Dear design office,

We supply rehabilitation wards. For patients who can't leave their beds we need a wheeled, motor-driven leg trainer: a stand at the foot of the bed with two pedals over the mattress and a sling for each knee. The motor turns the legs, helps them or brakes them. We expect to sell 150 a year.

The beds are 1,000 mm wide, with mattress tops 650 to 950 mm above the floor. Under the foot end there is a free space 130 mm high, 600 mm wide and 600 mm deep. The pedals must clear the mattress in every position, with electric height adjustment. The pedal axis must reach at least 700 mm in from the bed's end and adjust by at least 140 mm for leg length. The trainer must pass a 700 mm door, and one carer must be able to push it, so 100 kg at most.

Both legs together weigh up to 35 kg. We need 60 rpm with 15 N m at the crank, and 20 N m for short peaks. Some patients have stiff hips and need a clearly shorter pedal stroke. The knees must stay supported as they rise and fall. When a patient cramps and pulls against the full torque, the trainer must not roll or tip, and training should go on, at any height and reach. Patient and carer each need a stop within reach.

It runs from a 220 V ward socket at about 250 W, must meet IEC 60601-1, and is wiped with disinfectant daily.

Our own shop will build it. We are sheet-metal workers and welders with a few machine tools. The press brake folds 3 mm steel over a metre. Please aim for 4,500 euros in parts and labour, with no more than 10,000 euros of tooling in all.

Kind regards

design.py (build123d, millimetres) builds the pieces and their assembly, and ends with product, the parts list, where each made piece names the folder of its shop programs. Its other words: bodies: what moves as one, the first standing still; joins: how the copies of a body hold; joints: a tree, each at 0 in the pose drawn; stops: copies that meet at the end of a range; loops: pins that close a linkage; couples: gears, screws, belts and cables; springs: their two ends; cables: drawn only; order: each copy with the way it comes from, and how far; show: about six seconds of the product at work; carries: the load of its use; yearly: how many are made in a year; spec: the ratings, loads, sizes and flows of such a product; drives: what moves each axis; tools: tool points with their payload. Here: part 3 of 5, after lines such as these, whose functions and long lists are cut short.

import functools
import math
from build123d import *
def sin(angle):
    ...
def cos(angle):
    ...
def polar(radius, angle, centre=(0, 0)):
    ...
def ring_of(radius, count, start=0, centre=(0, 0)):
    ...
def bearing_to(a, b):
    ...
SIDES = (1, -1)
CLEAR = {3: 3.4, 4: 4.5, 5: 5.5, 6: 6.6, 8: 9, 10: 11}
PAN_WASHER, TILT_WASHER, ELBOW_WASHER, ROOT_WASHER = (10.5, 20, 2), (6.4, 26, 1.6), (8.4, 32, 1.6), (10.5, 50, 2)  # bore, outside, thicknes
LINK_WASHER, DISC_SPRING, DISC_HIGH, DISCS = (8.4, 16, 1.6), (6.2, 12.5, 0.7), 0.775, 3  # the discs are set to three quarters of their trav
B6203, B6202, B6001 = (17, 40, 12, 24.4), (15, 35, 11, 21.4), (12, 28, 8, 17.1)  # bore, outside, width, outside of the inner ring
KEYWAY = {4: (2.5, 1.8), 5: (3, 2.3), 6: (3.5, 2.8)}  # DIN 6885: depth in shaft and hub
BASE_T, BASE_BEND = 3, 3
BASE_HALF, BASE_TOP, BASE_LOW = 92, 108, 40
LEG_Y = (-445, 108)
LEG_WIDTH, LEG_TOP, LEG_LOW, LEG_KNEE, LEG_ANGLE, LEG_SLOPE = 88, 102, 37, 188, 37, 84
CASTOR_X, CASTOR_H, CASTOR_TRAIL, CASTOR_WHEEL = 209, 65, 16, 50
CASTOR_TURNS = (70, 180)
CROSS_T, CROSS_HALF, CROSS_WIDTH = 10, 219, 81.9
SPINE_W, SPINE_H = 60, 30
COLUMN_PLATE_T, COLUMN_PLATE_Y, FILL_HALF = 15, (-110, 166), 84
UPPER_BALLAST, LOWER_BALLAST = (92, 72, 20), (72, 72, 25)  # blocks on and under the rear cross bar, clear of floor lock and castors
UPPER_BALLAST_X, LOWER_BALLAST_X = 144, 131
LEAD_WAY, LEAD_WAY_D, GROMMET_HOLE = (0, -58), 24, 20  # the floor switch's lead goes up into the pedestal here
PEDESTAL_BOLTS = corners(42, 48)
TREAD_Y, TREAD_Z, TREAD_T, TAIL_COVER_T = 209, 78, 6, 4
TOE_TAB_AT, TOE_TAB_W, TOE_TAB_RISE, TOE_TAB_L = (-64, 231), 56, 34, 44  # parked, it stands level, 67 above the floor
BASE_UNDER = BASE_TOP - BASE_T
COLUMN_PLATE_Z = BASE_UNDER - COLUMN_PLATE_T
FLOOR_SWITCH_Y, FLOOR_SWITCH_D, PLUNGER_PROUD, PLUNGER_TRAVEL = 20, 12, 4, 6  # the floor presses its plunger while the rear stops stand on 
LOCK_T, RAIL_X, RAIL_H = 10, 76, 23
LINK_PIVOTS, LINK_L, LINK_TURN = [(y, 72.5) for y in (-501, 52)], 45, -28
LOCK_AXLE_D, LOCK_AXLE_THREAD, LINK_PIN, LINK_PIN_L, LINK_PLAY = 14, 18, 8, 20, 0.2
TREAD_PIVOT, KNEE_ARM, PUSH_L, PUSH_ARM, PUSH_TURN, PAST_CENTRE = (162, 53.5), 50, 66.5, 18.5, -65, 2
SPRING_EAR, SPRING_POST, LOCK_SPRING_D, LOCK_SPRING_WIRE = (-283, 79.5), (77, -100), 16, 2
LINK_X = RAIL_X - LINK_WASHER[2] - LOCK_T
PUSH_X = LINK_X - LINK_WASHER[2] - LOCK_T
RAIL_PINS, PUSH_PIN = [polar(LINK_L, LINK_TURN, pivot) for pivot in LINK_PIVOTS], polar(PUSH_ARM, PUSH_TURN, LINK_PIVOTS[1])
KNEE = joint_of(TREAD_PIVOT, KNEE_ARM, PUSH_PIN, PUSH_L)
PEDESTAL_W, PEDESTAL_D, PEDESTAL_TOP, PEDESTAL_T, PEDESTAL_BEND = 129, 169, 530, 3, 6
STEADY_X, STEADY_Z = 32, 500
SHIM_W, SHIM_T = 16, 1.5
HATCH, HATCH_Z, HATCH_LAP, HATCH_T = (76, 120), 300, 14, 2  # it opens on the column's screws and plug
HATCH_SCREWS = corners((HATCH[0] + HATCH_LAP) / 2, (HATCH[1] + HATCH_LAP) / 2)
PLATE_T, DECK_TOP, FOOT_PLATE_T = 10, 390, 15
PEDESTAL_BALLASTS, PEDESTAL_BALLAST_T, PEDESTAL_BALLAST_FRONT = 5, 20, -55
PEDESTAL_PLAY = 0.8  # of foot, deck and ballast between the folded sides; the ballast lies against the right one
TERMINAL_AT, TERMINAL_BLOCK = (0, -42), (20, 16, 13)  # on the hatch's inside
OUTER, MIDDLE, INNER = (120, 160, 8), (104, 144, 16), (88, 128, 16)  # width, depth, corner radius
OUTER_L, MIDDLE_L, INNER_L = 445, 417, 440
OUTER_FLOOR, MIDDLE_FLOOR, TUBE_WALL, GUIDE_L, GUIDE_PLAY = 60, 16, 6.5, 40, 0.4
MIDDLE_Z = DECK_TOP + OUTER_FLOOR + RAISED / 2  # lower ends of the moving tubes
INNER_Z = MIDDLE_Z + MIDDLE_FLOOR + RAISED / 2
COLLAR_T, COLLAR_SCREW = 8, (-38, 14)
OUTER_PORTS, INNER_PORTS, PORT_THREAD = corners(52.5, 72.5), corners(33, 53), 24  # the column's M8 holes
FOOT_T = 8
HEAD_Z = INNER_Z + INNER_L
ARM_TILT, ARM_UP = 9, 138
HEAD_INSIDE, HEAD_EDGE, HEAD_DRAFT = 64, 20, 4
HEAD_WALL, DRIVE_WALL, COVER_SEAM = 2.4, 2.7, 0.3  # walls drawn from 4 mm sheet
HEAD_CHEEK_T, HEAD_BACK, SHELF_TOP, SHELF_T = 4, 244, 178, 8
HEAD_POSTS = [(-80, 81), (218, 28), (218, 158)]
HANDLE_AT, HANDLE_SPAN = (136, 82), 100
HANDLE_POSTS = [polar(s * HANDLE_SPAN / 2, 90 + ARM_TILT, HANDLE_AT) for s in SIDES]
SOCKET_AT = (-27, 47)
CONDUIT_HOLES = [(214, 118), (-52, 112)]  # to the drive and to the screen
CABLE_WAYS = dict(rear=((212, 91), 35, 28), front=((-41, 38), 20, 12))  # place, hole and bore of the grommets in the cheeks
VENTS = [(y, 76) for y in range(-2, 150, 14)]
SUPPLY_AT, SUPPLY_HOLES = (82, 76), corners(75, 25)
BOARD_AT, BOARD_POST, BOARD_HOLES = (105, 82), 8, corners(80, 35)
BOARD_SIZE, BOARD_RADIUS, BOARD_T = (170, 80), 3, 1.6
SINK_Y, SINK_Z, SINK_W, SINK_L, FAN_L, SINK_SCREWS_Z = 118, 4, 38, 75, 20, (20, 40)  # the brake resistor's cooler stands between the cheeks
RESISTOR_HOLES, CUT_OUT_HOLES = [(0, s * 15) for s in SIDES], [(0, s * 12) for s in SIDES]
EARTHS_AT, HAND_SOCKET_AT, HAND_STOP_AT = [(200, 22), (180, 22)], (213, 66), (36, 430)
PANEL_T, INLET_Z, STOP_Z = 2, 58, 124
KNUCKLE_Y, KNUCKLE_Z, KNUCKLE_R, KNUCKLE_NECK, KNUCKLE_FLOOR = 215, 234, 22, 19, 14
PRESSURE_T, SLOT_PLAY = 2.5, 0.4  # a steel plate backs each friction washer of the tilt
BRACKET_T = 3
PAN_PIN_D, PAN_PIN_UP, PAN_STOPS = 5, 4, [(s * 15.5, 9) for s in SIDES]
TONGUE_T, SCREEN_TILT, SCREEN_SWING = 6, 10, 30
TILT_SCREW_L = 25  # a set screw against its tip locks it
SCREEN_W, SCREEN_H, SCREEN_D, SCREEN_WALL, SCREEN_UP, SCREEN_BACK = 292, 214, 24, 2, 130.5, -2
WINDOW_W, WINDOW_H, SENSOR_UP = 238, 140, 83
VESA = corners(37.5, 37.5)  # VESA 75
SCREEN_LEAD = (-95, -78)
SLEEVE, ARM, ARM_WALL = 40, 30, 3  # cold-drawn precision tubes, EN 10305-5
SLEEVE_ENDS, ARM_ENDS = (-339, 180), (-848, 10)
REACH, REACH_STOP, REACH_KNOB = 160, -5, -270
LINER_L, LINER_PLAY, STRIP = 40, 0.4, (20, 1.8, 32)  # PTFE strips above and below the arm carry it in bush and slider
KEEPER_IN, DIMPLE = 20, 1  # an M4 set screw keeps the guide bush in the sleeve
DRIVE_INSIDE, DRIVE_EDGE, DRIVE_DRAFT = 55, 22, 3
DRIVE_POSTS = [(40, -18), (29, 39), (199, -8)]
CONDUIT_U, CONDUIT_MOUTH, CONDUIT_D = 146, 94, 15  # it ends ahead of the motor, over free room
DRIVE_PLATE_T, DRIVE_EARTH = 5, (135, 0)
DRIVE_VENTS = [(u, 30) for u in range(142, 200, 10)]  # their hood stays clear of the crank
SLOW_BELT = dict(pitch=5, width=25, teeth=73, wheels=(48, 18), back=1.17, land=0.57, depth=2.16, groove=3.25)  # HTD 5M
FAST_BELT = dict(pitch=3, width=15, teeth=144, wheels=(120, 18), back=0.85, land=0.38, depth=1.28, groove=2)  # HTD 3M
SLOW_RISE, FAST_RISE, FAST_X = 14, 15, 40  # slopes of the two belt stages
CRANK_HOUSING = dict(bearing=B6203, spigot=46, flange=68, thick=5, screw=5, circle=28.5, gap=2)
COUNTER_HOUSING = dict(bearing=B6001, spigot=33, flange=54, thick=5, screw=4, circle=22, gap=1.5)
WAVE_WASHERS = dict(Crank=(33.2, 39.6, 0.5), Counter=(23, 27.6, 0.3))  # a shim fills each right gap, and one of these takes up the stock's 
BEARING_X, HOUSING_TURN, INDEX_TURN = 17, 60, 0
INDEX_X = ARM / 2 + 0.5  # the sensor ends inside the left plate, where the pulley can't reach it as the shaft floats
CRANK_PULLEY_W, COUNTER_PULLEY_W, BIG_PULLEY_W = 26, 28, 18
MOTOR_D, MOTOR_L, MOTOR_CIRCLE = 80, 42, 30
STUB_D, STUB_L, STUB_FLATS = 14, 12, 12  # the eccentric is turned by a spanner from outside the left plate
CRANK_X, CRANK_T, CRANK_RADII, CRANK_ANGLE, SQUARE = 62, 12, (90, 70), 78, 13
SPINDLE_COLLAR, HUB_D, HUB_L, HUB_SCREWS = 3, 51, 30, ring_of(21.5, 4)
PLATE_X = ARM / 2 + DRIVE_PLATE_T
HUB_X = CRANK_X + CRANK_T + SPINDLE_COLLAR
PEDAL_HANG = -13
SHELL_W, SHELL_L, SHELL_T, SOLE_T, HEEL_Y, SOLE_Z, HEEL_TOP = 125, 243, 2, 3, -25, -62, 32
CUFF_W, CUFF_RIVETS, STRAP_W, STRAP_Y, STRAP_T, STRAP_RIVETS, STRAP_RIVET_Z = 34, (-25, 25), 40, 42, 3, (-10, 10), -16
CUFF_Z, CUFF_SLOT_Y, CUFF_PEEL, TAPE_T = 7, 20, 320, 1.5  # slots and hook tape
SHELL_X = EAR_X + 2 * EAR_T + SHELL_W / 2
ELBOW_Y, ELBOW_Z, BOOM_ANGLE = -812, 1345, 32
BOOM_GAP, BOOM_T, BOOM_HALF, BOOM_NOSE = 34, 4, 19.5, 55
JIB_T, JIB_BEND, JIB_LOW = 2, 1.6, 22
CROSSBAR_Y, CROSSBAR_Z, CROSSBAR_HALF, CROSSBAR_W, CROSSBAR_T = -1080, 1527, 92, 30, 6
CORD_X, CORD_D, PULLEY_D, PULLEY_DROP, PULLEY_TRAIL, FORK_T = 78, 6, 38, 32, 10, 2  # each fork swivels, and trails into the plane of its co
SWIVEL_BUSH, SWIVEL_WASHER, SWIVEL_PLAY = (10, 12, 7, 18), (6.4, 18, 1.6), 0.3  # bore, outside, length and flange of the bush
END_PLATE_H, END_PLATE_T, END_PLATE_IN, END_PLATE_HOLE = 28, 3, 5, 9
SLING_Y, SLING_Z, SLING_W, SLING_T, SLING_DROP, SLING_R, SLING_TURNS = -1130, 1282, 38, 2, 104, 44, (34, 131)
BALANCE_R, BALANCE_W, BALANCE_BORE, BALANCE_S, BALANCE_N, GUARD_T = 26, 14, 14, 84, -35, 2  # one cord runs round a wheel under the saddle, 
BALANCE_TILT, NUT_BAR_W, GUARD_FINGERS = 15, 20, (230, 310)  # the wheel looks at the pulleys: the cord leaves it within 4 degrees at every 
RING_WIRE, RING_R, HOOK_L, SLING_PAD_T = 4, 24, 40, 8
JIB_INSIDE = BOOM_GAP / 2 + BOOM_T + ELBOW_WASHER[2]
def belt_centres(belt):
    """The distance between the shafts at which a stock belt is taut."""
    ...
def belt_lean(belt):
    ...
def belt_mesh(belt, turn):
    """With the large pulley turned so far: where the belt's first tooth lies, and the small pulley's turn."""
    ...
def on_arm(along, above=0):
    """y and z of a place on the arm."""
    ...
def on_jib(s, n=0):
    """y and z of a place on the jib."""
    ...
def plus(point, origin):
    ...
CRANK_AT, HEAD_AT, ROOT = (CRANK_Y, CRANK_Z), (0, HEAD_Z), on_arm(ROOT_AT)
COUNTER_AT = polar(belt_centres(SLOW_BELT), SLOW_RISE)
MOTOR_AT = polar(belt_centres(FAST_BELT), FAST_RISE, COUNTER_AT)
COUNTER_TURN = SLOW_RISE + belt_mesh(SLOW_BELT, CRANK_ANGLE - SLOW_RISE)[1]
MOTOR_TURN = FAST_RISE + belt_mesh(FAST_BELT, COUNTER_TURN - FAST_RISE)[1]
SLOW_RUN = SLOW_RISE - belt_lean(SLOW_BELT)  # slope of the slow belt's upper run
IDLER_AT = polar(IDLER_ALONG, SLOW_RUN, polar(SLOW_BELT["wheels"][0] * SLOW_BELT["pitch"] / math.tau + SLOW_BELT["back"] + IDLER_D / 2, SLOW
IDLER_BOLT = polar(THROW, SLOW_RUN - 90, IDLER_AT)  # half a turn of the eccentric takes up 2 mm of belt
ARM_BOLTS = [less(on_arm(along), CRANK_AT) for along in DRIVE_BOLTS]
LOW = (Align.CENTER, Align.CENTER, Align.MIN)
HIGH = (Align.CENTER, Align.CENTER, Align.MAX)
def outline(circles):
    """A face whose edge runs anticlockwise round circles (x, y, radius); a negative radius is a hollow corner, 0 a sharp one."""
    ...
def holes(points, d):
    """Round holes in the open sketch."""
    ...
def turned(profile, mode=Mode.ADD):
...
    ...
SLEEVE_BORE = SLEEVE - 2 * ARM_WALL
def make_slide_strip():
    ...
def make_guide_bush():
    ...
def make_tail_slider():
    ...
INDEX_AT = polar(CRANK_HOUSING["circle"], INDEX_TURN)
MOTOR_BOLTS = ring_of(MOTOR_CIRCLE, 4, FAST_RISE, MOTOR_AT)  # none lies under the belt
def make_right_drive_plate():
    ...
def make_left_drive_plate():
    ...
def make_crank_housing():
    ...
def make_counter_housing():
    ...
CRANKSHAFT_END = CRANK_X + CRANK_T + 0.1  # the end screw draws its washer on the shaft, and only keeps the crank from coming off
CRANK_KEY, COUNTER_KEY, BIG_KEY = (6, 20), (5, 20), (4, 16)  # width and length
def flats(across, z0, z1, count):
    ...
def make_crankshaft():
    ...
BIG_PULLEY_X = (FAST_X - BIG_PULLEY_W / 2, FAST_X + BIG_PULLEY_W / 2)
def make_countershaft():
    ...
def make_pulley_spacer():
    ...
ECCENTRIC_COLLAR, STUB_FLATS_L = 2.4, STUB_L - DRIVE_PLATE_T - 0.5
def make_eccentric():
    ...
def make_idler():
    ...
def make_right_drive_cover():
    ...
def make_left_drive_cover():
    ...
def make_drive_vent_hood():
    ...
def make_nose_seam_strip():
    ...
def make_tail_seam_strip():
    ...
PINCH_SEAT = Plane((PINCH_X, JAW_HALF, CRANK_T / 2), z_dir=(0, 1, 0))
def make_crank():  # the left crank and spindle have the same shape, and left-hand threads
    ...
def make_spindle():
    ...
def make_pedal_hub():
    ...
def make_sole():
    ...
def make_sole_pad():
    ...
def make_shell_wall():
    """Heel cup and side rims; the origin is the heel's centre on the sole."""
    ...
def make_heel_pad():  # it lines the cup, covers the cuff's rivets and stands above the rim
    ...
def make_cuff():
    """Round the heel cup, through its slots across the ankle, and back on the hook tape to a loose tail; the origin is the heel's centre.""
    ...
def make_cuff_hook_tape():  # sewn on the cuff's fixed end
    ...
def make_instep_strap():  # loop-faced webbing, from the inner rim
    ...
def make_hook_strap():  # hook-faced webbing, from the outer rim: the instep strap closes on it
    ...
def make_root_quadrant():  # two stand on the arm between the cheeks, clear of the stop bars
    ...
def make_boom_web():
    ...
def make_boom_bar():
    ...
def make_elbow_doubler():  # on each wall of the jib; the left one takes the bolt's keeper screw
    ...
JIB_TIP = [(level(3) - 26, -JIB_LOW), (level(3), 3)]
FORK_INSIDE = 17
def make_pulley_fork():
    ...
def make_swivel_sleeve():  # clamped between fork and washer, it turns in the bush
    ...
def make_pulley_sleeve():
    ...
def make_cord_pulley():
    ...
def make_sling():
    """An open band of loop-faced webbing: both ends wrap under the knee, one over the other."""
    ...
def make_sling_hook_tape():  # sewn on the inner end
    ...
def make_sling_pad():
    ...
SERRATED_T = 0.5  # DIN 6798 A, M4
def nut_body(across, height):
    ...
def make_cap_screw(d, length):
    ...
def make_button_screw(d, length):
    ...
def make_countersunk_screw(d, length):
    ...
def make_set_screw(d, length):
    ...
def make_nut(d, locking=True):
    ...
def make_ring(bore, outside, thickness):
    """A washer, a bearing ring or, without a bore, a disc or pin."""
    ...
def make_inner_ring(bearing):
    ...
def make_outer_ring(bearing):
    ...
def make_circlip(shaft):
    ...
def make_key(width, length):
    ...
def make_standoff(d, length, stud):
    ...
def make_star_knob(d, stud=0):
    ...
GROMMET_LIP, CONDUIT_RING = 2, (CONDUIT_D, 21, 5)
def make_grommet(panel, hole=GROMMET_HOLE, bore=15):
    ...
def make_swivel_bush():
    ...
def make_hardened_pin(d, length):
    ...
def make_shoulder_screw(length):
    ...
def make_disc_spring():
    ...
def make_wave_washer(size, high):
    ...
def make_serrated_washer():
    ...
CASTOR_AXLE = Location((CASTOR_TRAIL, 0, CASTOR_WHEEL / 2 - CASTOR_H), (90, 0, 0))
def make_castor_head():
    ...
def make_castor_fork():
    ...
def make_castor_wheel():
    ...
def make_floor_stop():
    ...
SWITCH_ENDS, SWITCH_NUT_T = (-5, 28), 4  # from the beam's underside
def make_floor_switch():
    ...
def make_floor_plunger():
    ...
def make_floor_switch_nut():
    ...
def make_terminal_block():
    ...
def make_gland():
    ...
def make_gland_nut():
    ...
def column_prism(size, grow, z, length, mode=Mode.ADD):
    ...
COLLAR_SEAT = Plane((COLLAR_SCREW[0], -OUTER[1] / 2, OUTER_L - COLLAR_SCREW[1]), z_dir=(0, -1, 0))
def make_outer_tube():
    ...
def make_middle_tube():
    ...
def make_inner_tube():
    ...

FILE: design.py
def collar(size, guest):
    with BuildPart() as ring:
        column_prism(size, 0, 0, COLLAR_T)
        fillet(ring.edges().group_by(Axis.Z)[-1], 2.5)
        column_prism(guest, GUIDE_PLAY / 2, 0, COLLAR_T, Mode.SUBTRACT)
    return ring.part


def make_outer_collar():
    return collar(OUTER, MIDDLE)


def make_middle_collar():
    return collar(MIDDLE, INNER)


COLUMN_PLUG_L = 32


def make_column_plug():
    with BuildPart() as plug:
        turned([(0, -COLUMN_PLUG_L), (5, -COLUMN_PLUG_L), (10, -20), (10, 0), (8, 0), (8, 10), (0, 10)])
    return plug.part


# ---------------------------------------------------------------- bought units: head and screen

SUPPLY_SIZE, SUPPLY_STEP = (215, 115, 30), 17


def make_power_supply():
    length, width, height = SUPPLY_SIZE
    with BuildPart() as supply:
        Box(length, width, height, align=LOW)
        with Locations((length / 2, 0, 8)):
            Box(2 * SUPPLY_STEP, width, height, align=LOW, mode=Mode.SUBTRACT)
        with Locations((length / 2 - 9, 0, 8)):  # nine screw terminals
            Box(13, 88, 10, align=LOW)
        with Locations((-50, 0, height)):  # fan
            Hole(30, 1.5)
        with Locations(*[Plane((x, y, 0), z_dir=(0, 0, -1)) for x, y in SUPPLY_HOLES]):
            Hole(4 / 2, 5)
    return supply.part


RESISTOR_FOOT, CUT_OUT_FOOT, SINK_THREAD = 6, 0.7, 7
SINK_FRONT, SINK_BACK = (Plane((0, s * SINK_W / 2, SINK_L / 2), (-s, 0, 0), (0, s, 0)) for s in (-1, 1))
SINK_HOLES = [(4, Plane((SINK_W / 2, 0, z - SINK_Z), z_dir=(1, 0, 0))) for z in SINK_SCREWS_Z] + [
    (d, face.shift_origin(face.from_local_coords(at))) for d, face, places in ((4, SINK_FRONT, RESISTOR_HOLES), (3, SINK_BACK, CUT_OUT_HOLES)) for at in places]


def make_brake_sink():
    with BuildPart() as sink:
        with BuildSketch():
            Rectangle(SINK_W, SINK_W)
            with Locations((-3, 0)), GridLocations(4, 0, 7, 1):  # air ways between the fins
                Rectangle(2.8, SINK_W - 2 * SINK_THREAD - 2, mode=Mode.SUBTRACT)
        extrude(amount=SINK_L)
        for d, seat in SINK_HOLES:
            with Locations(seat):
                Hole(d / 2, SINK_THREAD)
    return sink.part


def make_brake_fan():
    with BuildPart() as fan:
        with BuildSketch():
            RectangleRounded(SINK_W, SINK_W, 3)
            Circle(SINK_W / 2 - 1, mode=Mode.SUBTRACT)
            Circle(8)
            with PolarLocations(12, 4, 45):
                Rectangle(14, 1.5)
        extrude(amount=FAN_L)
    return fan.part


def make_resistor():
    with BuildPart() as resistor:
        Box(25, 38, RESISTOR_FOOT, align=LOW)
        Box(25, 21, 12, align=LOW)
        with Locations(*RESISTOR_HOLES):
            Hole(4.3 / 2)
    return resistor.part


def make_cut_out():
    with BuildPart() as switch:
        with BuildSketch():
            add(outline([(*CUT_OUT_HOLES[0], 4), (0, 0, 10), (*CUT_OUT_HOLES[1], 4), (0, 0, 10)]))
            holes(CUT_OUT_HOLES, CLEAR[3])
        extrude(amount=CUT_OUT_FOOT)
        Cylinder(7.5, 11, align=LOW)
        with Locations(*[(s * 6, 0, 0) for s in SIDES]):  # tabs
            Box(0.8, 6.3, 20, align=LOW)
    return switch.part


HAND_STOP = (34, 100, 26)


def make_hand_stop():
    with BuildPart() as grip:
        Box(*HAND_STOP, align=LOW)
        fillet(grip.edges().filter_by(Axis.Y), 8)
    return grip.part


def make_hand_stop_button():
    with BuildPart() as button:
        turned([(0, 0), (8, 0), (8, 7), (12, 9), (12, 14), (0, 18, -20)])
    return button.part


def make_ring_terminal():
    with BuildPart() as tag:
        with BuildSketch():
            add(outline([(0, 0, 4), (14, 0, 2)]))
            holes([(0, 0)], 4.3)
        extrude(amount=0.8)
        with Locations((12, 0, 2)):
            Cylinder(2, 9, rotation=(0, 90, 0))
    return tag.part


def make_inlet():
    with BuildPart() as inlet:
        with BuildSketch():
            RectangleRounded(31, 51.5, 2)
        extrude(amount=3)
        with BuildSketch():
            RectangleRounded(27.2, 47.2, 2)
        extrude(amount=-24)
        with BuildSketch(Plane.XZ):  # snap catches
            for s in SIDES:
                Polygon((s * 13.5, -PANEL_T - 0.05), (s * 14.4, -PANEL_T - 0.05), (s * 13.5, -10), align=None)
        extrude(amount=6, both=True)
        with BuildSketch(Plane.XY.offset(3)):
            Polygon((-12, -22), (12, -22), (12, -10), (7, -5.5), (-7, -5.5), (-12, -10), align=None)
            with Locations((-7, -15.5), (0, -11.5), (7, -15.5)):
                Rectangle(2, 4, mode=Mode.SUBTRACT)
        extrude(amount=-17, mode=Mode.SUBTRACT)
        with Locations((0, 14, 3)):  # rocker
            Box(19, 13, 3.5, align=LOW)
        with Locations((0, 0.3, 3)):  # fuse drawer
            Box(24, 7, 0.8, align=LOW)
    return inlet.part


def make_stop_button():
    with BuildPart() as button:
        turned([(0, -16), (11, -16), (11, 0), (14.75, 0), (14.75, 11), (10, 11), (10, 20), (20, 24), (20, 33), (0, 39, -40)])
    return button.part


def make_stop_contacts():
    with BuildPart() as block:
        with Locations((0, 0, -PANEL_T)):
            Cylinder(14.5, 14, align=HIGH)
            Hole(11, 14)
        with Locations((0, 0, -PANEL_T - 14)):
            Box(20, 38, 31, align=HIGH)
    return block.part


def make_socket():
    with BuildPart() as socket:
        turned([(0, -10), (8, -10), (8, -2.5), (9.5, -2.5), (9.5, 0), (8, 0), (8, 11.5), (6.6, 11.5), (6.6, 2), (0, 2)])
    return socket.part


def make_socket_nut():
    with BuildPart() as nut:
        nut_body(18, 2.6)
        Hole(8)
    return nut.part


PLUG_L = 38


def make_plug():
    with BuildPart() as plug:
        turned([(0, 2.1), (6.5, 2.1), (6.5, 11.6), (8, 11.6), (8, 5.5), (9.3, 5.5), (9.3, 15), (8, 15), (8, 27), (5.5, 32), (5, PLUG_L), (0, PLUG_L)])
    return plug.part


HANDLE_RISE, HANDLE_SEAT = 42, 8


def make_handle():
    half = HANDLE_SPAN / 2
    with BuildPart() as handle:
        with BuildSketch(Plane.XZ):
            add(outline([(-half - 13, 0, 0), (half + 13, 0, 0), (half - 8, 17, 18), (0, HANDLE_RISE - 130, 130), (8 - half, 17, 18)]))
            add(outline([(12 - half, -1, 0), (half - 12, -1, 0), (half - 21, 18, 9), (0, HANDLE_RISE - 130, 118), (21 - half, 18, 9)]), mode=Mode.SUBTRACT)
        extrude(amount=10, both=True)
        fillet([e for e in handle.edges() if abs(abs(e.center().Y) - 10) < 0.01 and e.center().Z > 0.1], 3)
        with Locations(*[(s * half, 0, HANDLE_RISE) for s in SIDES]):
            CounterBoreHole(CLEAR[6] / 2, 5.5, HANDLE_RISE - HANDLE_SEAT)
    return handle.part


COMPUTER_D = SCREEN_D - 2 * SCREEN_WALL


def make_computer():
    with BuildPart() as computer:
        with BuildSketch():
            RectangleRounded(262, 174, 3)
        extrude(amount=COMPUTER_D)
        with Locations(SCREEN_LEAD):  # connector bay
            Box(60, 44, 14, align=LOW, mode=Mode.SUBTRACT)
        with Locations(*[Plane((x, y, 0), z_dir=(0, 0, -1)) for x, y in VESA]):
            Hole(4 / 2, 7)
    return computer.part


def make_touch_glass():
    with BuildPart() as glass:
        with BuildSketch():
            RectangleRounded(WINDOW_W - 1, WINDOW_H - 1, WINDOW_R)
        extrude(amount=1.1)
    return glass.part


# ---------------------------------------------------------------- bought units: pedal drive and slings

BELT_TOOTH = [(-0.31, 0), (-0.26, 0.24), (-0.13, 0.38), (0.13, 0.38), (0.26, 0.24), (0.31, 0)]  # along and deep, in pitches


def make_belt(belt, turn):
    """The large pulley turns about the origin and the small one on +x."""
    big, small = (n * belt["pitch"] / math.tau for n in belt["wheels"])
    centres, lean, first = belt_centres(belt), belt_lean(belt), belt_mesh(belt, turn)[0]
    run, wrap = centres * cos(lean), math.radians(180 - 2 * lean) * small

    def point(s, out):
        s %= belt["teeth"] * belt["pitch"]
        if s < run:
            return polar(s, -lean, polar(big + out, 90 - lean))
        if s < run + wrap:
            return polar(small + out, 90 - lean - math.degrees((s - run) / small), (centres, 0))
        if s < 2 * run + wrap:
            return polar(s - run - wrap, 180 + lean, polar(small + out, lean - 90, (centres, 0)))
        return polar(big + out, lean - 90 - math.degrees((s - 2 * run - wrap) / big))

    teeth = [point(first + (k + u) * belt["pitch"], -belt["land"] - h * belt["pitch"]) for k in range(belt["teeth"]) for u, h in BELT_TOOTH]
    with BuildPart() as loop:
        with BuildSketch():
            add(Face(outline([(0, 0, big + belt["back"]), (centres, 0, small + belt["back"])]).outer_wire(), [Wire.make_polygon(teeth)]))
        extrude(amount=belt["width"] / 2, both=True)
    return loop.part


def toothed_rim(belt, teeth, width, flanges):
    tip = teeth * belt["pitch"] / math.tau - belt["land"]
    r, mouth = belt["groove"] / 2, math.degrees((belt["groove"] / 2 + 0.15) / tip)
    gap = [(tip, -mouth, 0), (tip - belt["depth"] + r, 0, -r), (tip, mouth, 0)]
    rim = outline([(*polar(radius, 360 * k / teeth + turn), corner) for k in range(teeth) for radius, turn, corner in gap])
    extrude(rim.moved(Pos(0, 0, -width / 2)), amount=width, dir=(0, 0, 1))
    if flanges:
        with Locations(*[(0, 0, s * (width - 1) / 2) for s in SIDES]):
            Cylinder(tip + 2.5, 1)


def make_crank_pulley():
    with BuildPart() as pulley:
        toothed_rim(SLOW_BELT, SLOW_BELT["wheels"][0], CRANK_PULLEY_W, False)
        Hole(20 / 2)
        hub_keyway(20, CRANK_KEY[0])
        with Locations(Plane((CRANK_HOUSING["circle"], 0, -CRANK_PULLEY_W / 2), z_dir=(0, 0, -1))):
            Hole(6.1 / 2, 3)  # index magnet
    return pulley.part


def make_counter_pulley():
    with BuildPart() as pulley:
        toothed_rim(SLOW_BELT, SLOW_BELT["wheels"][1], COUNTER_PULLEY_W, True)
        Hole(14 / 2)
        hub_keyway(14, COUNTER_KEY[0])
    return pulley.part


def make_big_pulley():
    with BuildPart() as pulley:
        toothed_rim(FAST_BELT, FAST_BELT["wheels"][0], BIG_PULLEY_W, False)
        for s in SIDES:
            turned([(13, s * 2.5), (51, s * 2.5), (51, s * BIG_PULLEY_W), (13, s * BIG_PULLEY_W)], Mode.SUBTRACT)
        with PolarLocations(32, 6):
            Hole(11)
        Hole(12 / 2)
        hub_keyway(12, BIG_KEY[0])
    return pulley.part


MOTOR_SHAFT_D, MOTOR_HUB_L, ENCODER_L = 8, 9, 15
MOTOR_SCREW_X = BIG_PULLEY_X[0] - MOTOR_HUB_L / 2


def make_motor_pulley():
    with BuildPart() as pulley:
        toothed_rim(FAST_BELT, FAST_BELT["wheels"][1], BIG_PULLEY_W, True)
        with Locations((0, 0, -BIG_PULLEY_W / 2)):
            Cylinder(9, MOTOR_HUB_L, align=HIGH)
        Hole(MOTOR_SHAFT_D / 2)
        with Locations(Plane((9, 0, MOTOR_SCREW_X - FAST_X), z_dir=(1, 0, 0))):
            Hole(4 / 2, 9)
    return pulley.part


def make_crank_motor():
    r, bore = MOTOR_D / 2, MOTOR_SHAFT_D / 2 + 0.03
    with BuildPart() as motor:
        turned([(0, -MOTOR_L - ENCODER_L), (17, -MOTOR_L - ENCODER_L), (18, 1 - MOTOR_L - ENCODER_L), (18, -MOTOR_L), (r - 3, -MOTOR_L), (r, 3 - MOTOR_L), (r, -1), (r - 1, 0), (15, 0), (15, 3), (bore, 3), (bore, -30), (0, -30)])
        with Locations(*ring_of(MOTOR_CIRCLE, 4)):
            Hole(5 / 2, 9)
    return motor.part


def make_crank_motor_shaft():
    end, r = BIG_PULLEY_X[1] - ARM / 2, MOTOR_SHAFT_D / 2
    with BuildPart() as shaft:
        turned([(0, -29.9), (r, -29.9), (r, end - 0.5), (r - 0.5, end), (0, end)])
        flats(MOTOR_SHAFT_D - 1, 7, end, 1)
    return shaft.part


INDEX_L = 28


def make_d_ring():
    with BuildPart() as ring:
        with BuildLine() as path:
            add(outline([(4 - RING_R, 4, 4), (RING_R - 4, 4, 4), (0, 5, RING_R - 0.01)]).outer_wire().transform_shape(Plane.YZ.reverse_transform))
        with BuildSketch(Plane(path.wire() @ 0, z_dir=path.wire() % 0)):
            Circle(RING_WIRE / 2)
        sweep()
    return ring.part


HOOK_Z = RING_R + 5 - RING_WIRE  # the hook's lowest wire, above the ring's bar


def make_snap_hook():
    with BuildPart() as hook:
        with BuildLine() as path:
            add(outline([(0, 8, 8), (0, HOOK_L - RING_WIRE - 5.2, 5.2)]).outer_wire().transform_shape(Plane.XZ.reverse_transform))
        with BuildSketch(Plane(path.wire() @ 0, z_dir=path.wire() % 0)):
            Circle(RING_WIRE / 2)
        sweep()
    return hook.part


FERRULE_Z, FERRULE_L = 66, 26


def make_ferrule():
    with BuildPart() as ferrule:
        with BuildSketch():
            SlotCenterToCenter(CORD_D, CORD_D + 4)
            SlotCenterToCenter(CORD_D, CORD_D, mode=Mode.SUBTRACT)
        extrude(amount=FERRULE_L)
    return ferrule.part


# ---------------------------------------------------------------- places

FLIP = Rot(180, 0, 0)

def across(side, x, at, turn=0):
    """A frame at y, z whose z axis points across the bed to that side; turn counts from +y toward +z."""
    return Location(Plane((side * x, *at), (0, cos(turn), sin(turn)), (side, 0, 0)))


def on_head(side, x, at=(0, 0), turn=0):
    return across(side, x, plus(at, HEAD_AT), turn)


def on_drive(side, x, at=(0, 0), turn=0):
    return across(side, x, plus(at, CRANK_AT), turn)


def facing(side, y, x=0, z=0):
    """A frame whose z axis points back (1) or forward (-1), with y upward."""
    return Location(Plane((x, y, z), (-side, 0, 0), (0, side, 0)))


def corner_place(edge, side):
    a, b = edge
    along = Vector(side * (b.X - a.X), b.Y - a.Y, 0)
    return Location(Plane((side * a.X, a.Y, BASE_LOW), along, along.cross(Vector(0, 0, 1)))) * Pos(0, 0, -BASE_T * (side > 0))


def upright_pair(x, at=(0, 0), turn=0):
    """Two plates of the floor lock, with their inner faces at x on the right and on the left."""
    return [across(1, side, at, turn) for side in (x, -x - LOCK_T)]


def in_keyway(shaft, key, z=0):
    return Location(Plane((shaft / 2 - KEYWAY[key][0], 0, z), (0, 0, 1), (1, 0, 0)))


def point(place, x=0, y=0, z=0):
    return [round(v, 3) for v in (place * Pos(x, y, z)).position]


def way(place, x=0, y=0, z=1):
    return [round(v, 5) for v in (place * Pos(x, y, z)).position - place.position]


CASTORS = [Pos(s * CASTOR_X, y, CASTOR_H) * Rot(0, 0, turn) for y in LEG_Y for s, turn in zip(SIDES, CASTOR_TURNS)]
LOCK_AXLES = LINK_PIVOTS + [TREAD_PIVOT]
PUSH_SEATS = [across(-s, -LINK_X, at) for at in (PUSH_PIN, KNEE) for s in SIDES]
STEADIES = [facing(side, side * OUTER[1] / 2, s * STEADY_X, STEADY_Z) for side in SIDES for s in SIDES]
HATCH_COVER = facing(1, PEDESTAL_D / 2, 0, HATCH_Z)
TERMINALS = HATCH_COVER * Pos(*TERMINAL_AT) * FLIP
FLOOR_SWITCH = Pos(0, FLOOR_SWITCH_Y, BASE_LOW - LOCK_T)
HAND_GRIP = across(-1, PEDESTAL_W / 2, HAND_STOP_AT, 180)

CHEEK_X, COVER_X = SLEEVE / 2 + HEAD_CHEEK_T, HEAD_INSIDE + HEAD_WALL
BOARD, SUPPLY = on_head(1, CHEEK_X + BOARD_POST, BOARD_AT), on_head(-1, CHEEK_X, SUPPLY_AT)
SINK = Pos((SLEEVE - SINK_W) / 2, SINK_Y, HEAD_Z + SINK_Z)
RESISTOR, CUT_OUT = SINK * Location(SINK_FRONT), SINK * Location(SINK_BACK)
EARTHS = [on_head(1, CHEEK_X, at, 90) for at in EARTHS_AT] + [on_drive(-1, PLATE_X, DRIVE_EARTH, 90)]
SOCKET, HAND_SOCKET = on_head(1, HEAD_INSIDE, SOCKET_AT), on_head(-1, HEAD_INSIDE, HAND_SOCKET_AT)
INLET, STOP = (facing(1, HEAD_BACK + PANEL_T, 0, HEAD_Z + z) for z in (INLET_Z, STOP_Z))
SHELF = Pos(0, KNUCKLE_Y, HEAD_Z + SHELF_TOP)
BALL = Pos(0, KNUCKLE_Y, HEAD_Z + KNUCKLE_Z)
TILTED = BALL * Rot(-SCREEN_TILT, 0, 0)
DISCS_X = PRESSURE_X + PRESSURE_T
TILT_HEAD_X = DISCS_X + DISCS * DISC_HIGH
SCREEN = TILTED * facing(-1, SCREEN_BACK, 0, SCREEN_UP)
CONDUIT_RINGS = [  # one behind each wall keeps the conduit from pulling out
    *[on_head(1, GROMMET_LIP - HEAD_INSIDE, at) for at in CONDUIT_HOLES], SCREEN * Pos(*SCREEN_LEAD, SCREEN_WALL + GROMMET_LIP), Pos(0, *plus((CONDUIT_U, CONDUIT_MOUTH + 1), CRANK_AT)),
]

ARM_FRAME = Location(Plane((0, *on_arm(0)), (1, 0, 0), (0, cos(ARM_TILT), sin(ARM_TILT))))
STRIPS = [ARM_FRAME * Pos(0, s * off, z) for off, z in (((SLEEVE_BORE - STRIP[1]) / 2, SLEEVE_ENDS[0] + LINER_L / 2), ((ARM + STRIP[1]) / 2, ARM_ENDS[1] - LINER_L / 2)) for s in SIDES]
CRANK_TURNS = {s: CRANK_ANGLE + 90 - s * 90 for s in SIDES}
PEDAL_AT = {s: polar(CRANK_RADII[0], CRANK_TURNS[s], CRANK_AT) for s in SIDES}
CRANK_HUBS = [on_drive(s, CRANK_X, (0, 0), CRANK_TURNS[s]) for s in SIDES]
CRANK_AXIS, COUNTER_AXIS, MOTOR_AXIS = on_drive(1, 0, (0, 0), CRANK_ANGLE + 45), on_drive(1, 0, COUNTER_AT, COUNTER_TURN), on_drive(1, 0, MOTOR_AT, MOTOR_TURN)
MOTOR = on_drive(1, ARM / 2, MOTOR_AT, FAST_RISE)
HUBS = [across(s, HUB_X, PEDAL_AT[s], PEDAL_HANG + 90 - s * 90) for s in SIDES]
SHELLS = [Pos(s * SHELL_X, *PEDAL_AT[s]) * Rot(PEDAL_HANG, 0, 0) for s in SIDES]
STRAPS = [shell * Pos(0, STRAP_Y, STRAP_RIVET_Z) * Rot(0, 0, 90 - s * 90) for s, shell in zip(SIDES, SHELLS)]
CUFFS = [shell * Pos(0, HEEL_Y, CUFF_Z) * Rot(0, 90 - s * 90, 0) for s, shell in zip(SIDES, SHELLS)]
STRAP_RIVET_PLACES = [  # on each shell two for the cuff, the instep strap and the hook strap
    shell * seat for s, shell in zip(SIDES, SHELLS) for seat in (
        *[Pos(0, HEEL_Y, CUFF_Z) * Rot(0, 0, turn) * facing(-1, -SHELL_W / 2 - STRAP_T) for turn in CUFF_RIVETS],
        *[across(rim, SHELL_W / 2, (STRAP_Y + y, STRAP_RIVET_Z)) for rim in (-s, s) for y in STRAP_RIVETS])
]

BOOM_X, JIB_X = BOOM_GAP / 2 + BOOM_T, JIB_INSIDE + JIB_T
JIB = Location(Plane((0, *on_jib(0)), (-1, 0, 0), (0, sin(BOOM_ANGLE), cos(BOOM_ANGLE))))
ROOT_BOLT, ELBOW_BOLT = across(1, BOOM_X, ROOT, 90), across(-1, JIB_X + BOOM_T, on_jib(0), 270 - BOOM_ANGLE)
END_PLATE = JIB * Pos(0, *JIB_TIP[0]) * Rot(bearing_to(*JIB_TIP), 0, 0) * Pos(0, END_PLATE_IN, END_PLATE_IN)
BALANCE = JIB * Pos(0, BALANCE_S, BALANCE_N) * Rot(BALANCE_TILT, 0, 0)
BALANCE_FOOT = BALANCE * Pos(0, 0, -BALANCE_W / 2 - 0.2)
FORK_X, FORK_TURN = FORK_INSIDE / 2 + FORK_T, round(90 - bearing_to((BALANCE_R, CROSSBAR_Y), (CORD_X, on_jib(BALANCE_S, BALANCE_N)[0])))
FORKS = [Pos(s * CORD_X, CROSSBAR_Y, CROSSBAR_Z - SWIVEL_PLAY) * Rot(0, 0, s * FORK_TURN) for s in SIDES]
PULLEY_AT = (PULLEY_TRAIL, -PULLEY_DROP)
PULLEYS = [fork * across(s, 0, PULLEY_AT) for s, fork in zip(SIDES, FORKS)]
SLINGS = [Pos(s * CORD_X, SLING_Y, SLING_Z) * Rot(0, 0, turn) for s, turn in zip(SIDES, SLING_TURNS[::-1])]

if __name__ == "__main__":
    leg, cross_bar, nose_plate, tail_plate = make_leg(), make_cross_bar(), make_nose_plate(), make_tail_plate()
    castor_head, castor_fork, castor_wheel, floor_stop = make_castor_head(), make_castor_fork(), make_castor_wheel(), make_floor_stop()
    tread_arm, lock_link, push_link, lock_rail, lock_axle, lock_spacer = make_tread_arm(), make_lock_link(), make_push_link(), make_lock_rail(), make_lock_axle(), make_lock_spacer()
    lock_spring, rail_pin, steady_shim, pedestal_ballast = make_lock_spring(), make_hardened_pin(LINK_PIN, LINK_PIN_L), make_steady_shim(), make_pedestal_ballast()
    earth_washer, earth_terminal, disc_spring, slide_strip = make_serrated_washer(), make_ring_terminal(), make_disc_spring(), make_slide_strip()
    head_post, handle_post, board_post, drive_post = make_standoff(4, HEAD_INSIDE - CHEEK_X, 8), make_handle_post(), make_standoff(3, BOARD_POST, 6), make_standoff(4, DRIVE_INSIDE - PLATE_X, 5)
    grommet, crank_housing, counter_housing, crank, spindle, pedal_hub = make_grommet(HEAD_WALL), make_crank_housing(), make_counter_housing(), make_crank(), make_spindle(), make_pedal_hub()
    sole, sole_pad, heel_pad, shell_wall = make_sole(), make_sole_pad(), make_heel_pad(), make_shell_wall()
    cuff, cuff_hook_tape, instep_strap, hook_strap = make_cuff(), make_cuff_hook_tape(), make_instep_strap(), make_hook_strap()
    root_quadrant, boom_web, boom_bar, pulley_fork, cord_pulley = make_root_quadrant(), make_boom_web(), make_boom_bar(), make_pulley_fork(), make_cord_pulley()
    sling, sling_pad, d_ring, snap_hook, ferrule = make_sling(), make_sling_pad(), make_d_ring(), make_snap_hook(), make_ferrule()
    sling_hook_tape, pulley_sleeve, hub_screw = make_sling_hook_tape(), make_pulley_sleeve(), make_countersunk_screw(4, 12)
    upper_ballast, lower_ballast, axle_sleeve, floor_switch_nut = make_upper_ballast(), make_lower_ballast(), make_axle_sleeve(), make_floor_switch_nut()
    tilt_pressure_washer, elbow_doubler, swivel_bush, swivel_sleeve = make_tilt_pressure_washer(), make_elbow_doubler(), make_swivel_bush(), make_swivel_sleeve()

    assembly = Compound(children=[
        Pos(0, 0, BASE_UNDER) * make_base_deck(),  # Base deck-1
        *[corner_place(NOSE_EDGE, s) * nose_plate for s in SIDES],  # Nose plate
        *[corner_place(TAIL_EDGE, s) * tail_plate for s in SIDES],  # Tail plate
        *[Pos(s * BASE_HALF, y, LEG_TOP - BASE_T) * Rot(0, 0, 90 - s * 90) * leg for y in LEG_Y for s in SIDES],  # Leg
        *[Pos(0, y, CASTOR_H) * cross_bar for y in LEG_Y],  # Cross bar
        facing(-1, COLUMN_PLATE_Y[0], 0, BASE_UNDER - SPINE_H / 2) * make_spine(),  # Spine-1
        Pos(0, 0, COLUMN_PLATE_Z) * make_column_plate(),  # Column plate-1
        Pos(0, 0, BASE_TOP) * make_tail_cover(),  # Tail cover-1
        *[Pos(s * UPPER_BALLAST_X, LEG_Y[1], CASTOR_H + CROSS_T) * upper_ballast for s in SIDES],  # Upper ballast
        *[Pos(s * LOWER_BALLAST_X, LEG_Y[1], CASTOR_H - LOWER_BALLAST[2]) * lower_ballast for s in (*SIDES, 0)],  # Lower ballast
        Pos(*LEAD_WAY, BASE_TOP) * make_grommet(BASE_T),  # Deck grommet-1
        *[place * castor_head for place in CASTORS],  # Castor head
        *[place * castor_fork for place in CASTORS],  # Castor fork
        *[place * CASTOR_AXLE * castor_wheel for place in CASTORS],  # Castor wheel
        *[across(1, 0, at) * lock_axle for at in LOCK_AXLES],  # Lock axle
        *[across(s, AXLE_END, at) * axle_sleeve for at in LOCK_AXLES for s in SIDES],  # Axle sleeve
        *[across(s, AXLE_END + AXLE_SLEEVE_L, at) * make_button_screw(6, 16) for at in LOCK_AXLES for s in SIDES],  # Lock axle screw
        *[across(s, LINK_X + LOCK_T + LINK_PLAY, at) * lock_spacer for at in LOCK_AXLES for s in SIDES],  # Lock spacer
        *[across(s, LOCK_CLIP_X + 0.05, at, 90 + s * 90) * make_circlip(LOCK_AXLE_D) for at in LINK_PIVOTS for s in SIDES],  # Lock circlip
        Pos(0, TREAD_Y, TREAD_Z) * make_tread_plate(),  # Tread plate-1
        facing(1, TOE_TAB_AT[1], TOE_TAB_AT[0], TREAD_Z + TREAD_T) * make_toe_tab(),  # Toe tab-1
        *[place * tread_arm for place in upright_pair(LINK_X, TREAD_PIVOT)],  # Tread arm
        *[place * lock_link for at in LINK_PIVOTS for place in upright_pair(LINK_X, at)],  # Lock link
        *[place * push_link for place in upright_pair(PUSH_X, PUSH_PIN, bearing_to(PUSH_PIN, KNEE))],  # Push link
        *[place * make_shoulder_screw(12) for place in PUSH_SEATS],  # Push link screw
        *[place * make_ring(*LINK_WASHER) for place in PUSH_SEATS],  # Push link washer
        *[place * lock_rail for place in upright_pair(RAIL_X)],  # Lock rail
        *[across(s, RAIL_X + LOCK_T - LINK_PIN_L, at) * rail_pin for at in RAIL_PINS for s in SIDES],  # Rail pin
        *[across(s, LINK_X + LOCK_T, at) * make_ring(*LINK_WASHER) for at in RAIL_PINS for s in SIDES],  # Rail washer
        Pos(0, 0, BASE_LOW - LOCK_T) * make_front_lock_beam(),  # Front lock beam-1
        Pos(0, 0, BASE_LOW - LOCK_T) * make_rear_lock_beam(),  # Rear lock beam-1
        *[Pos(x, y, BASE_LOW - LOCK_T) * floor_stop for x, y in FLOOR_STOPS],  # Floor stop
        FLOOR_SWITCH * make_floor_switch(),  # Floor switch-1
        FLOOR_SWITCH * make_floor_plunger(),  # Floor plunger-1
        *[FLOOR_SWITCH * Pos(0, 0, z) * floor_switch_nut for z in (LOCK_T, -SWITCH_NUT_T)],  # Floor switch nut
        *[Pos(s * SPRING_POST[0], SPRING_POST[1], COLUMN_PLATE_Z) * FLIP * make_shoulder_screw(20) for s in SIDES],  # Spring post
        *[facing(1, SPRING_ENDS[0][1], s * SPRING_POST[0], SPRING_EAR[1]) * lock_spring for s in SIDES],  # Lock spring
        facing(-1, PEDESTAL_T - PEDESTAL_D / 2, 0, BASE_TOP) * make_pedestal_front(),  # Pedestal front-1
        facing(1, PEDESTAL_D / 2 - PEDESTAL_T, 0, BASE_TOP) * make_pedestal_back(),  # Pedestal back-1
        Pos(0, 0, BASE_TOP) * make_pedestal_foot(),  # Pedestal foot-1
        *[Pos(PEDESTAL_PLAY / 2, 0, BASE_TOP + FOOT_PLATE_T + k * PEDESTAL_BALLAST_T) * pedestal_ballast for k in range(PEDESTAL_BALLASTS)],  # Pedestal ballast
        Pos(0, 0, DECK_TOP - PLATE_T) * make_pedestal_deck(),  # Pedestal deck-1
        *[Pos(x, y, COLUMN_PLATE_Z) * FLIP * make_cap_screw(10, 30) for x, y in PEDESTAL_BOLTS],  # Pedestal screw
        *[place * steady_shim for place in STEADIES],  # Steady shim
        *[place * Pos(0, 0, SHIM_T + PEDESTAL_T) * make_button_screw(5, 10) for place in STEADIES],  # Steady screw
        HATCH_COVER * make_hatch_cover(),  # Hatch cover-1
        *[HATCH_COVER * Pos(x, y, HATCH_T) * make_button_screw(4, 8) for x, y in HATCH_SCREWS],  # Hatch screw
        HATCH_COVER * Pos(0, 0, HATCH_T) * make_gland(),  # Gland-1
        HATCH_COVER * FLIP * make_gland_nut(),  # Gland nut-1
        TERMINALS * make_terminal_block(),  # Terminal block-1
        HATCH_COVER * Pos(*TERMINAL_AT, HATCH_T) * make_cap_screw(3, 20),  # Terminal screw-1
        TERMINALS * Pos(0, 0, TERMINAL_BLOCK[2]) * make_nut(3, False),  # Terminal nut-1
        HAND_GRIP * make_hand_stop(),  # Hand stop-1
        HAND_GRIP * facing(1, HAND_STOP[1] / 2, 0, HAND_STOP[2] / 2) * make_hand_stop_button(),  # Hand stop button-1
        Pos(0, 0, DECK_TOP) * make_outer_tube(),  # Outer tube-1
        Pos(0, 0, DECK_TOP + OUTER_L) * make_outer_collar(),  # Outer collar-1
        Pos(0, 0, DECK_TOP) * Location(COLLAR_SEAT) * make_button_screw(4, 6),  # Collar screw-1
        Pos(0, 0, MIDDLE_Z) * make_middle_tube(),  # Middle tube-1
        Pos(0, 0, MIDDLE_Z + MIDDLE_L) * make_middle_collar(),  # Middle collar-1
        Pos(0, 0, INNER_Z) * make_inner_tube(),  # Inner tube-1
        Pos(0, 0, DECK_TOP) * make_column_plug(),  # Column plug-1
        *[Pos(x, y, DECK_TOP - PLATE_T) * FLIP * make_cap_screw(8, 30) for x, y in OUTER_PORTS],  # Column screw
        Pos(0, 0, HEAD_Z) * make_head_plate(),  # Head plate-1
        *[Pos(x, y, HEAD_Z + FOOT_T) * make_cap_screw(8, 30) for x, y in INNER_PORTS],  # Head screw
        on_head(1, SLEEVE / 2) * make_right_head_cheek(),  # Right head cheek-1
        on_head(1, -CHEEK_X) * make_left_head_cheek(),  # Left head cheek-1
        SHELF * Pos(0, 0, -SHELF_T) * make_shelf(),  # Shelf-1
        facing(1, HEAD_BACK, 0, HEAD_Z) * make_rear_panel(),  # Rear panel-1
        ARM_FRAME * make_arm_sleeve(),  # Arm sleeve-1
        across(-1, SLEEVE / 2, on_arm(REACH_KNOB)) * make_clamp_boss(),  # Clamp boss-1
        across(-1, ARM / 2 + 20, on_arm(REACH_KNOB)) * make_star_knob(8, 20),  # Reach knob-1
        ARM_FRAME * Pos(0, 0, SLEEVE_ENDS[0]) * make_guide_bush(),  # Guide bush-1
        across(-1, SLEEVE / 2, on_arm(SLEEVE_ENDS[0] + KEEPER_IN)) * make_set_screw(4, ARM_WALL + DIMPLE),  # Bush screw-1
        *[place * slide_strip for place in STRIPS],  # Slide strip
        *[on_head(s, CHEEK_X, CABLE_WAYS["rear"][0]) * make_grommet(HEAD_CHEEK_T, *CABLE_WAYS["rear"][1:]) for s in SIDES],  # Rear cheek grommet
        *[on_head(s, CHEEK_X, CABLE_WAYS["front"][0]) * make_grommet(HEAD_CHEEK_T, *CABLE_WAYS["front"][1:]) for s in SIDES],  # Front cheek grommet
        SUPPLY * make_power_supply(),  # Power supply-1
        *[on_head(1, -SLEEVE / 2, at) * make_cap_screw(4, 8) for at in SUPPLY_SCREWS],  # Supply screw
        *[on_head(1, CHEEK_X, at) * board_post for at in BOARD_SCREWS],  # Board standoff
        BOARD * make_controller_board(),  # Controller board-1
        *[BOARD * Pos(x, y, BOARD_T) * make_cap_screw(3, 6) for x, y in BOARD_HOLES],  # Board screw
        SINK * make_brake_sink(),  # Brake sink-1
        SINK * Pos(0, 0, SINK_L) * make_brake_fan(),  # Brake fan-1
        *[on_head(1, CHEEK_X, at) * make_cap_screw(4, 10) for at in SINK_SCREWS],  # Sink screw
        RESISTOR * make_resistor(),  # Brake resistor-1
        *[RESISTOR * Pos(x, y, RESISTOR_FOOT) * make_cap_screw(4, 12) for x, y in RESISTOR_HOLES],  # Resistor screw
        CUT_OUT * make_cut_out(),  # Brake cut-out-1
        *[CUT_OUT * Pos(x, y, CUT_OUT_FOOT) * make_cap_screw(3, 6) for x, y in CUT_OUT_HOLES],  # Cut-out screw
        *[place * earth_washer for place in EARTHS],  # Earth washer
        *[place * Pos(0, 0, SERRATED_T) * earth_terminal for place in EARTHS],  # Earth terminal
        *[place * Pos(0, 0, SERRATED_T + 0.8) * make_cap_screw(4, 6) for place in EARTHS],  # Earth screw
        INLET * make_inlet(),  # Mains inlet-1
        STOP * make_stop_button(),  # Stop button-1
        STOP * make_stop_contacts(),  # Stop contacts-1
        *[on_head(s, CHEEK_X, at) * head_post for s in SIDES for at in HEAD_POSTS],  # Head standoff
        *[on_head(1, CHEEK_X, at) * handle_post for at in HANDLE_POSTS],  # Handle post
        on_head(1, COVER_SEAM) * make_right_head_cover(),  # Right head cover-1
        on_head(-1, COVER_SEAM, turn=180) * make_left_head_cover(),  # Left head cover-1
        on_head(-1, COVER_X, middle_of(VENTS), 180) * make_head_vent_hood(),  # Head vent hood-1
        on_head(1, 0) * make_top_seam_strip(),  # Top seam strip-1
        on_head(1, 0) * make_rear_seam_strip(),  # Rear seam strip-1
        on_head(1, 0) * make_neck_grommet(),  # Neck grommet-1
        *[on_head(s, COVER_X, at) * make_button_screw(4, 10) for s in SIDES for at in HEAD_POSTS],  # Head cover screw
        *[on_head(-1, COVER_X, at) * grommet for at in CONDUIT_HOLES],  # Head grommet
        *[place * make_ring(*CONDUIT_RING) for place in CONDUIT_RINGS],  # Conduit ring
        on_head(1, COVER_X, HANDLE_AT, 90 + ARM_TILT) * make_handle(),  # Handle-1
        *[on_head(1, COVER_X + HANDLE_SEAT, at) * make_cap_screw(6, 20) for at in HANDLE_POSTS],  # Handle screw
        SOCKET * make_socket(),  # Lift socket-1
        *[place * Pos(0, 0, HEAD_WALL) * make_socket_nut() for place in (SOCKET, HAND_SOCKET)],  # Socket nut
        SOCKET * make_plug(),  # Lift plug-1
        HAND_SOCKET * make_socket(),  # Hand socket-1
        HAND_SOCKET * make_plug(),  # Hand plug-1
        BALL * make_knuckle(),  # Knuckle-1
        *[SHELF * Pos(0, 0, z) * make_ring(*PAN_WASHER) for z in (0, -SHELF_T - PAN_WASHER[2])],  # Pan washer
        SHELF * Pos(0, 0, -SHELF_T - PAN_WASHER[2]) * FLIP * make_nut(10),  # Pan nut-1
        BALL * facing(-1, 9, 0, KNUCKLE_FOOT + PAN_PIN_UP) * make_hardened_pin(PAN_PIN_D, 30),  # Pan pin-1
        *[SHELF * Pos(x, y) * make_cap_screw(8, 10) for x, y in PAN_STOPS],  # Pan stop screw
        TILTED * across(1, -TONGUE_T / 2, (0, 0)) * make_tongue(),  # Tongue-1
        *[BALL * across(s, TONGUE_T / 2, (0, 0)) * make_ring(*TILT_WASHER) for s in SIDES],  # Tilt washer
        *[BALL * across(s, PRESSURE_X, (0, 0), 90 - s * 90) * tilt_pressure_washer for s in SIDES],  # Tilt pressure washer
        *[BALL * across((-1) ** k, (-1) ** k * (DISCS_X + (k + k % 2) * DISC_HIGH), (0, 0)) * disc_spring for k in range(DISCS)],  # Disc spring
        BALL * across(1, TILT_HEAD_X, (0, 0)) * make_cap_screw(6, TILT_SCREW_L),  # Tilt screw-1
        BALL * across(-1, TILT_SCREW_L - TILT_HEAD_X + 6, (0, 0)) * make_set_screw(6, 6),  # Tilt lock screw-1
        SCREEN * Pos(0, 0, -BRACKET_T) * make_screen_bracket(),  # Screen bracket-1
        SCREEN * make_screen_back(),  # Screen back-1
        SCREEN * Pos(0, 0, SCREEN_WALL) * make_computer(),  # Panel computer-1
        SCREEN * Pos(0, 0, SCREEN_WALL + COMPUTER_D) * make_touch_glass(),  # Touch glass-1
        SCREEN * make_bezel(),  # Bezel-1
        *[SCREEN * Pos(x, y, -BRACKET_T) * FLIP * make_button_screw(4, 10) for x, y in VESA],  # Screen screw
        SCREEN * Pos(*SCREEN_LEAD) * FLIP * make_grommet(SCREEN_WALL),  # Screen grommet-1
        ARM_FRAME * make_arm(),  # Arm-1
        across(1, ARM_WALL - ARM / 2, on_arm(REACH_STOP), ARM_TILT) * make_stop_block(),  # Stop block-1
        ARM_FRAME * Pos(0, 0, ARM_ENDS[1]) * make_tail_slider(),  # Tail slider-1
        across(-1, ARM / 2, on_arm(REACH_STOP)) * make_cap_screw(5, 10),  # Reach stop screw-1
        on_drive(1, ARM / 2) * make_right_drive_plate(),  # Right drive plate-1
        on_drive(1, -PLATE_X) * make_left_drive_plate(),  # Left drive plate-1
        *[on_drive(1, PLATE_X, at) * make_cap_screw(8, 50) for at in ARM_BOLTS],  # Drive bolt
        *[on_drive(-1, PLATE_X, at) * make_nut(8) for at in ARM_BOLTS],  # Drive nut
        on_drive(1, -ARM / 2, IDLER_AT, SLOW_RUN - 90) * make_eccentric(),  # Eccentric-1
        on_drive(1, ECCENTRIC_COLLAR + 0.2 - ARM / 2, IDLER_AT) * make_idler(),  # Idler-1
        on_drive(1, PLATE_X, IDLER_BOLT) * make_cap_screw(6, 60),  # Idler bolt-1
        on_drive(-1, ARM / 2 + STUB_L, IDLER_BOLT) * make_nut(6),  # Tie nut-1
        *[on_drive(s, PLATE_X) * crank_housing for s in SIDES],  # Crank housing

        *[on_drive(s, PLATE_X + CRANK_HOUSING["thick"], at) * make_cap_screw(5, 10) for s in SIDES for at in ring_of(CRANK_HOUSING["circle"], 3, HOUSING_TURN)],  # Crank housing screw
        *[on_drive(s, BEARING_X) * make_inner_ring(B6203) for s in SIDES],  # Crank bearing inner
        *[on_drive(s, BEARING_X) * make_outer_ring(B6203) for s in SIDES],  # Crank bearing outer
        on_drive(1, BEARING_X + B6203[2]) * make_ring(28, B6203[1], CRANK_HOUSING["gap"]),  # Crank shim-1
        on_drive(-1, BEARING_X + B6203[2]) * make_wave_washer(WAVE_WASHERS["Crank"], CRANK_HOUSING["gap"]),  # Crank wave washer-1
        CRANK_AXIS * make_crankshaft(),  # Crankshaft-1
        CRANK_AXIS * in_keyway(20, CRANK_KEY[0]) * make_key(*CRANK_KEY),  # Crank key-1
        CRANK_AXIS * make_crank_pulley(),  # Crank pulley-1
        CRANK_AXIS * Pos(CRANK_HOUSING["circle"], 0, -CRANK_PULLEY_W / 2) * make_ring(0, 6, 3),  # Index magnet-1
        *[on_drive(s, CRANK_PULLEY_W / 2 + 0.05) * make_circlip(20) for s in SIDES],  # Crank circlip
        on_drive(-1, INDEX_X, INDEX_AT) * make_ring(0, 5, INDEX_L),  # Index sensor-1
        on_drive(-1, PLATE_X + CRANK_HOUSING["thick"], INDEX_AT, 30) * make_nut(5, False),  # Index nut-1
        *[on_drive(s, PLATE_X, COUNTER_AT) * counter_housing for s in SIDES],  # Counter housing
        *[on_drive(s, PLATE_X + COUNTER_HOUSING["thick"], at) * make_cap_screw(4, 10) for s in SIDES for at in ring_of(COUNTER_HOUSING["circle"], 3, HOUSING_TURN, COUNTER_AT)],  # Counter housing screw
        *[on_drive(s, BEARING_X, COUNTER_AT) * make_inner_ring(B6001) for s in SIDES],  # Counter bearing inner
        *[on_drive(s, BEARING_X, COUNTER_AT) * make_outer_ring(B6001) for s in SIDES],  # Counter bearing outer
        on_drive(1, BEARING_X + B6001[2], COUNTER_AT) * make_ring(20, B6001[1], COUNTER_HOUSING["gap"]),  # Counter shim-1
        on_drive(-1, BEARING_X + B6001[2], COUNTER_AT) * make_wave_washer(WAVE_WASHERS["Counter"], COUNTER_HOUSING["gap"]),  # Counter wave washer-1
        COUNTER_AXIS * make_countershaft(),  # Countershaft-1
        COUNTER_AXIS * in_keyway(14, COUNTER_KEY[0]) * make_key(*COUNTER_KEY),  # Counter key-1
        COUNTER_AXIS * make_counter_pulley(),  # Counter pulley-1
        *[on_drive(s, COUNTER_PULLEY_W / 2 + 0.05, COUNTER_AT) * make_circlip(14) for s in SIDES],  # Counter circlip
        COUNTER_AXIS * Pos(0, 0, BEARING_X + B6001[2]) * make_pulley_spacer(),  # Pulley spacer-1
        COUNTER_AXIS * in_keyway(12, BIG_KEY[0], FAST_X - 0.5) * make_key(*BIG_KEY),  # Big pulley key-1
        COUNTER_AXIS * Pos(0, 0, FAST_X) * make_big_pulley(),  # Big pulley-1
        COUNTER_AXIS * Pos(0, 0, BIG_PULLEY_X[1] + 0.05) * make_circlip(12),  # Big pulley circlip-1
        on_drive(1, 0, (0, 0), SLOW_RISE) * make_belt(SLOW_BELT, CRANK_ANGLE - SLOW_RISE),  # Slow belt-1
        on_drive(1, FAST_X, COUNTER_AT, FAST_RISE) * make_belt(FAST_BELT, COUNTER_TURN - FAST_RISE),  # Fast belt-1
        MOTOR * make_crank_motor(),  # Crank motor-1
        MOTOR_AXIS * Pos(0, 0, ARM / 2) * make_crank_motor_shaft(),  # Crank motor shaft-1
        *[on_drive(1, PLATE_X, at) * make_cap_screw(5, 12) for at in MOTOR_BOLTS],  # Crank motor screw
        MOTOR_AXIS * Pos(0, 0, FAST_X) * make_motor_pulley(),  # Motor pulley-1
        MOTOR_AXIS * across(1, MOTOR_SHAFT_D / 2 + 4.5, (0, MOTOR_SCREW_X)) * make_set_screw(4, 5),  # Motor pulley screw-1
        *[on_drive(s, PLATE_X, at) * drive_post for s in SIDES for at in DRIVE_POSTS],  # Drive standoff
        on_drive(1, COVER_SEAM) * make_right_drive_cover(),  # Right drive cover-1
        on_drive(-1, COVER_SEAM, turn=180) * make_left_drive_cover(),  # Left drive cover-1
        on_drive(-1, DRIVE_INSIDE + DRIVE_WALL, middle_of(DRIVE_VENTS), 180) * make_drive_vent_hood(),  # Drive vent hood-1
        on_drive(1, 0) * make_nose_seam_strip(),  # Nose seam strip-1
        on_drive(1, 0) * make_tail_seam_strip(),  # Tail seam strip-1
        *[on_drive(s, DRIVE_INSIDE + DRIVE_WALL, at) * make_button_screw(4, 10) for s in SIDES for at in DRIVE_POSTS],  # Drive cover screw
        CRANK_HUBS[0] * crank,  # Crank-1
        CRANK_HUBS[1] * crank,  # Left crank-1
        *[hub * Location(PINCH_SEAT) * make_cap_screw(6, 30) for hub in CRANK_HUBS],  # Pinch screw
        *[on_drive(s, CRANKSHAFT_END) * make_ring(8.4, 24, 2) for s in SIDES],  # Crank washer
        *[on_drive(s, CRANKSHAFT_END + 2) * make_button_screw(8, 16) for s in SIDES],  # Crank screw
        across(1, CRANK_X + CRANK_T, PEDAL_AT[1]) * spindle,  # Spindle-1
        across(-1, CRANK_X + CRANK_T, PEDAL_AT[-1]) * spindle,  # Left spindle-1
        *[hub * pedal_hub for hub in HUBS],  # Pedal hub
        *[hub * Pos(0, 0, z) * make_inner_ring(B6202) for hub in HUBS for z in (0, HUB_L - B6202[2])],  # Pedal bearing inner
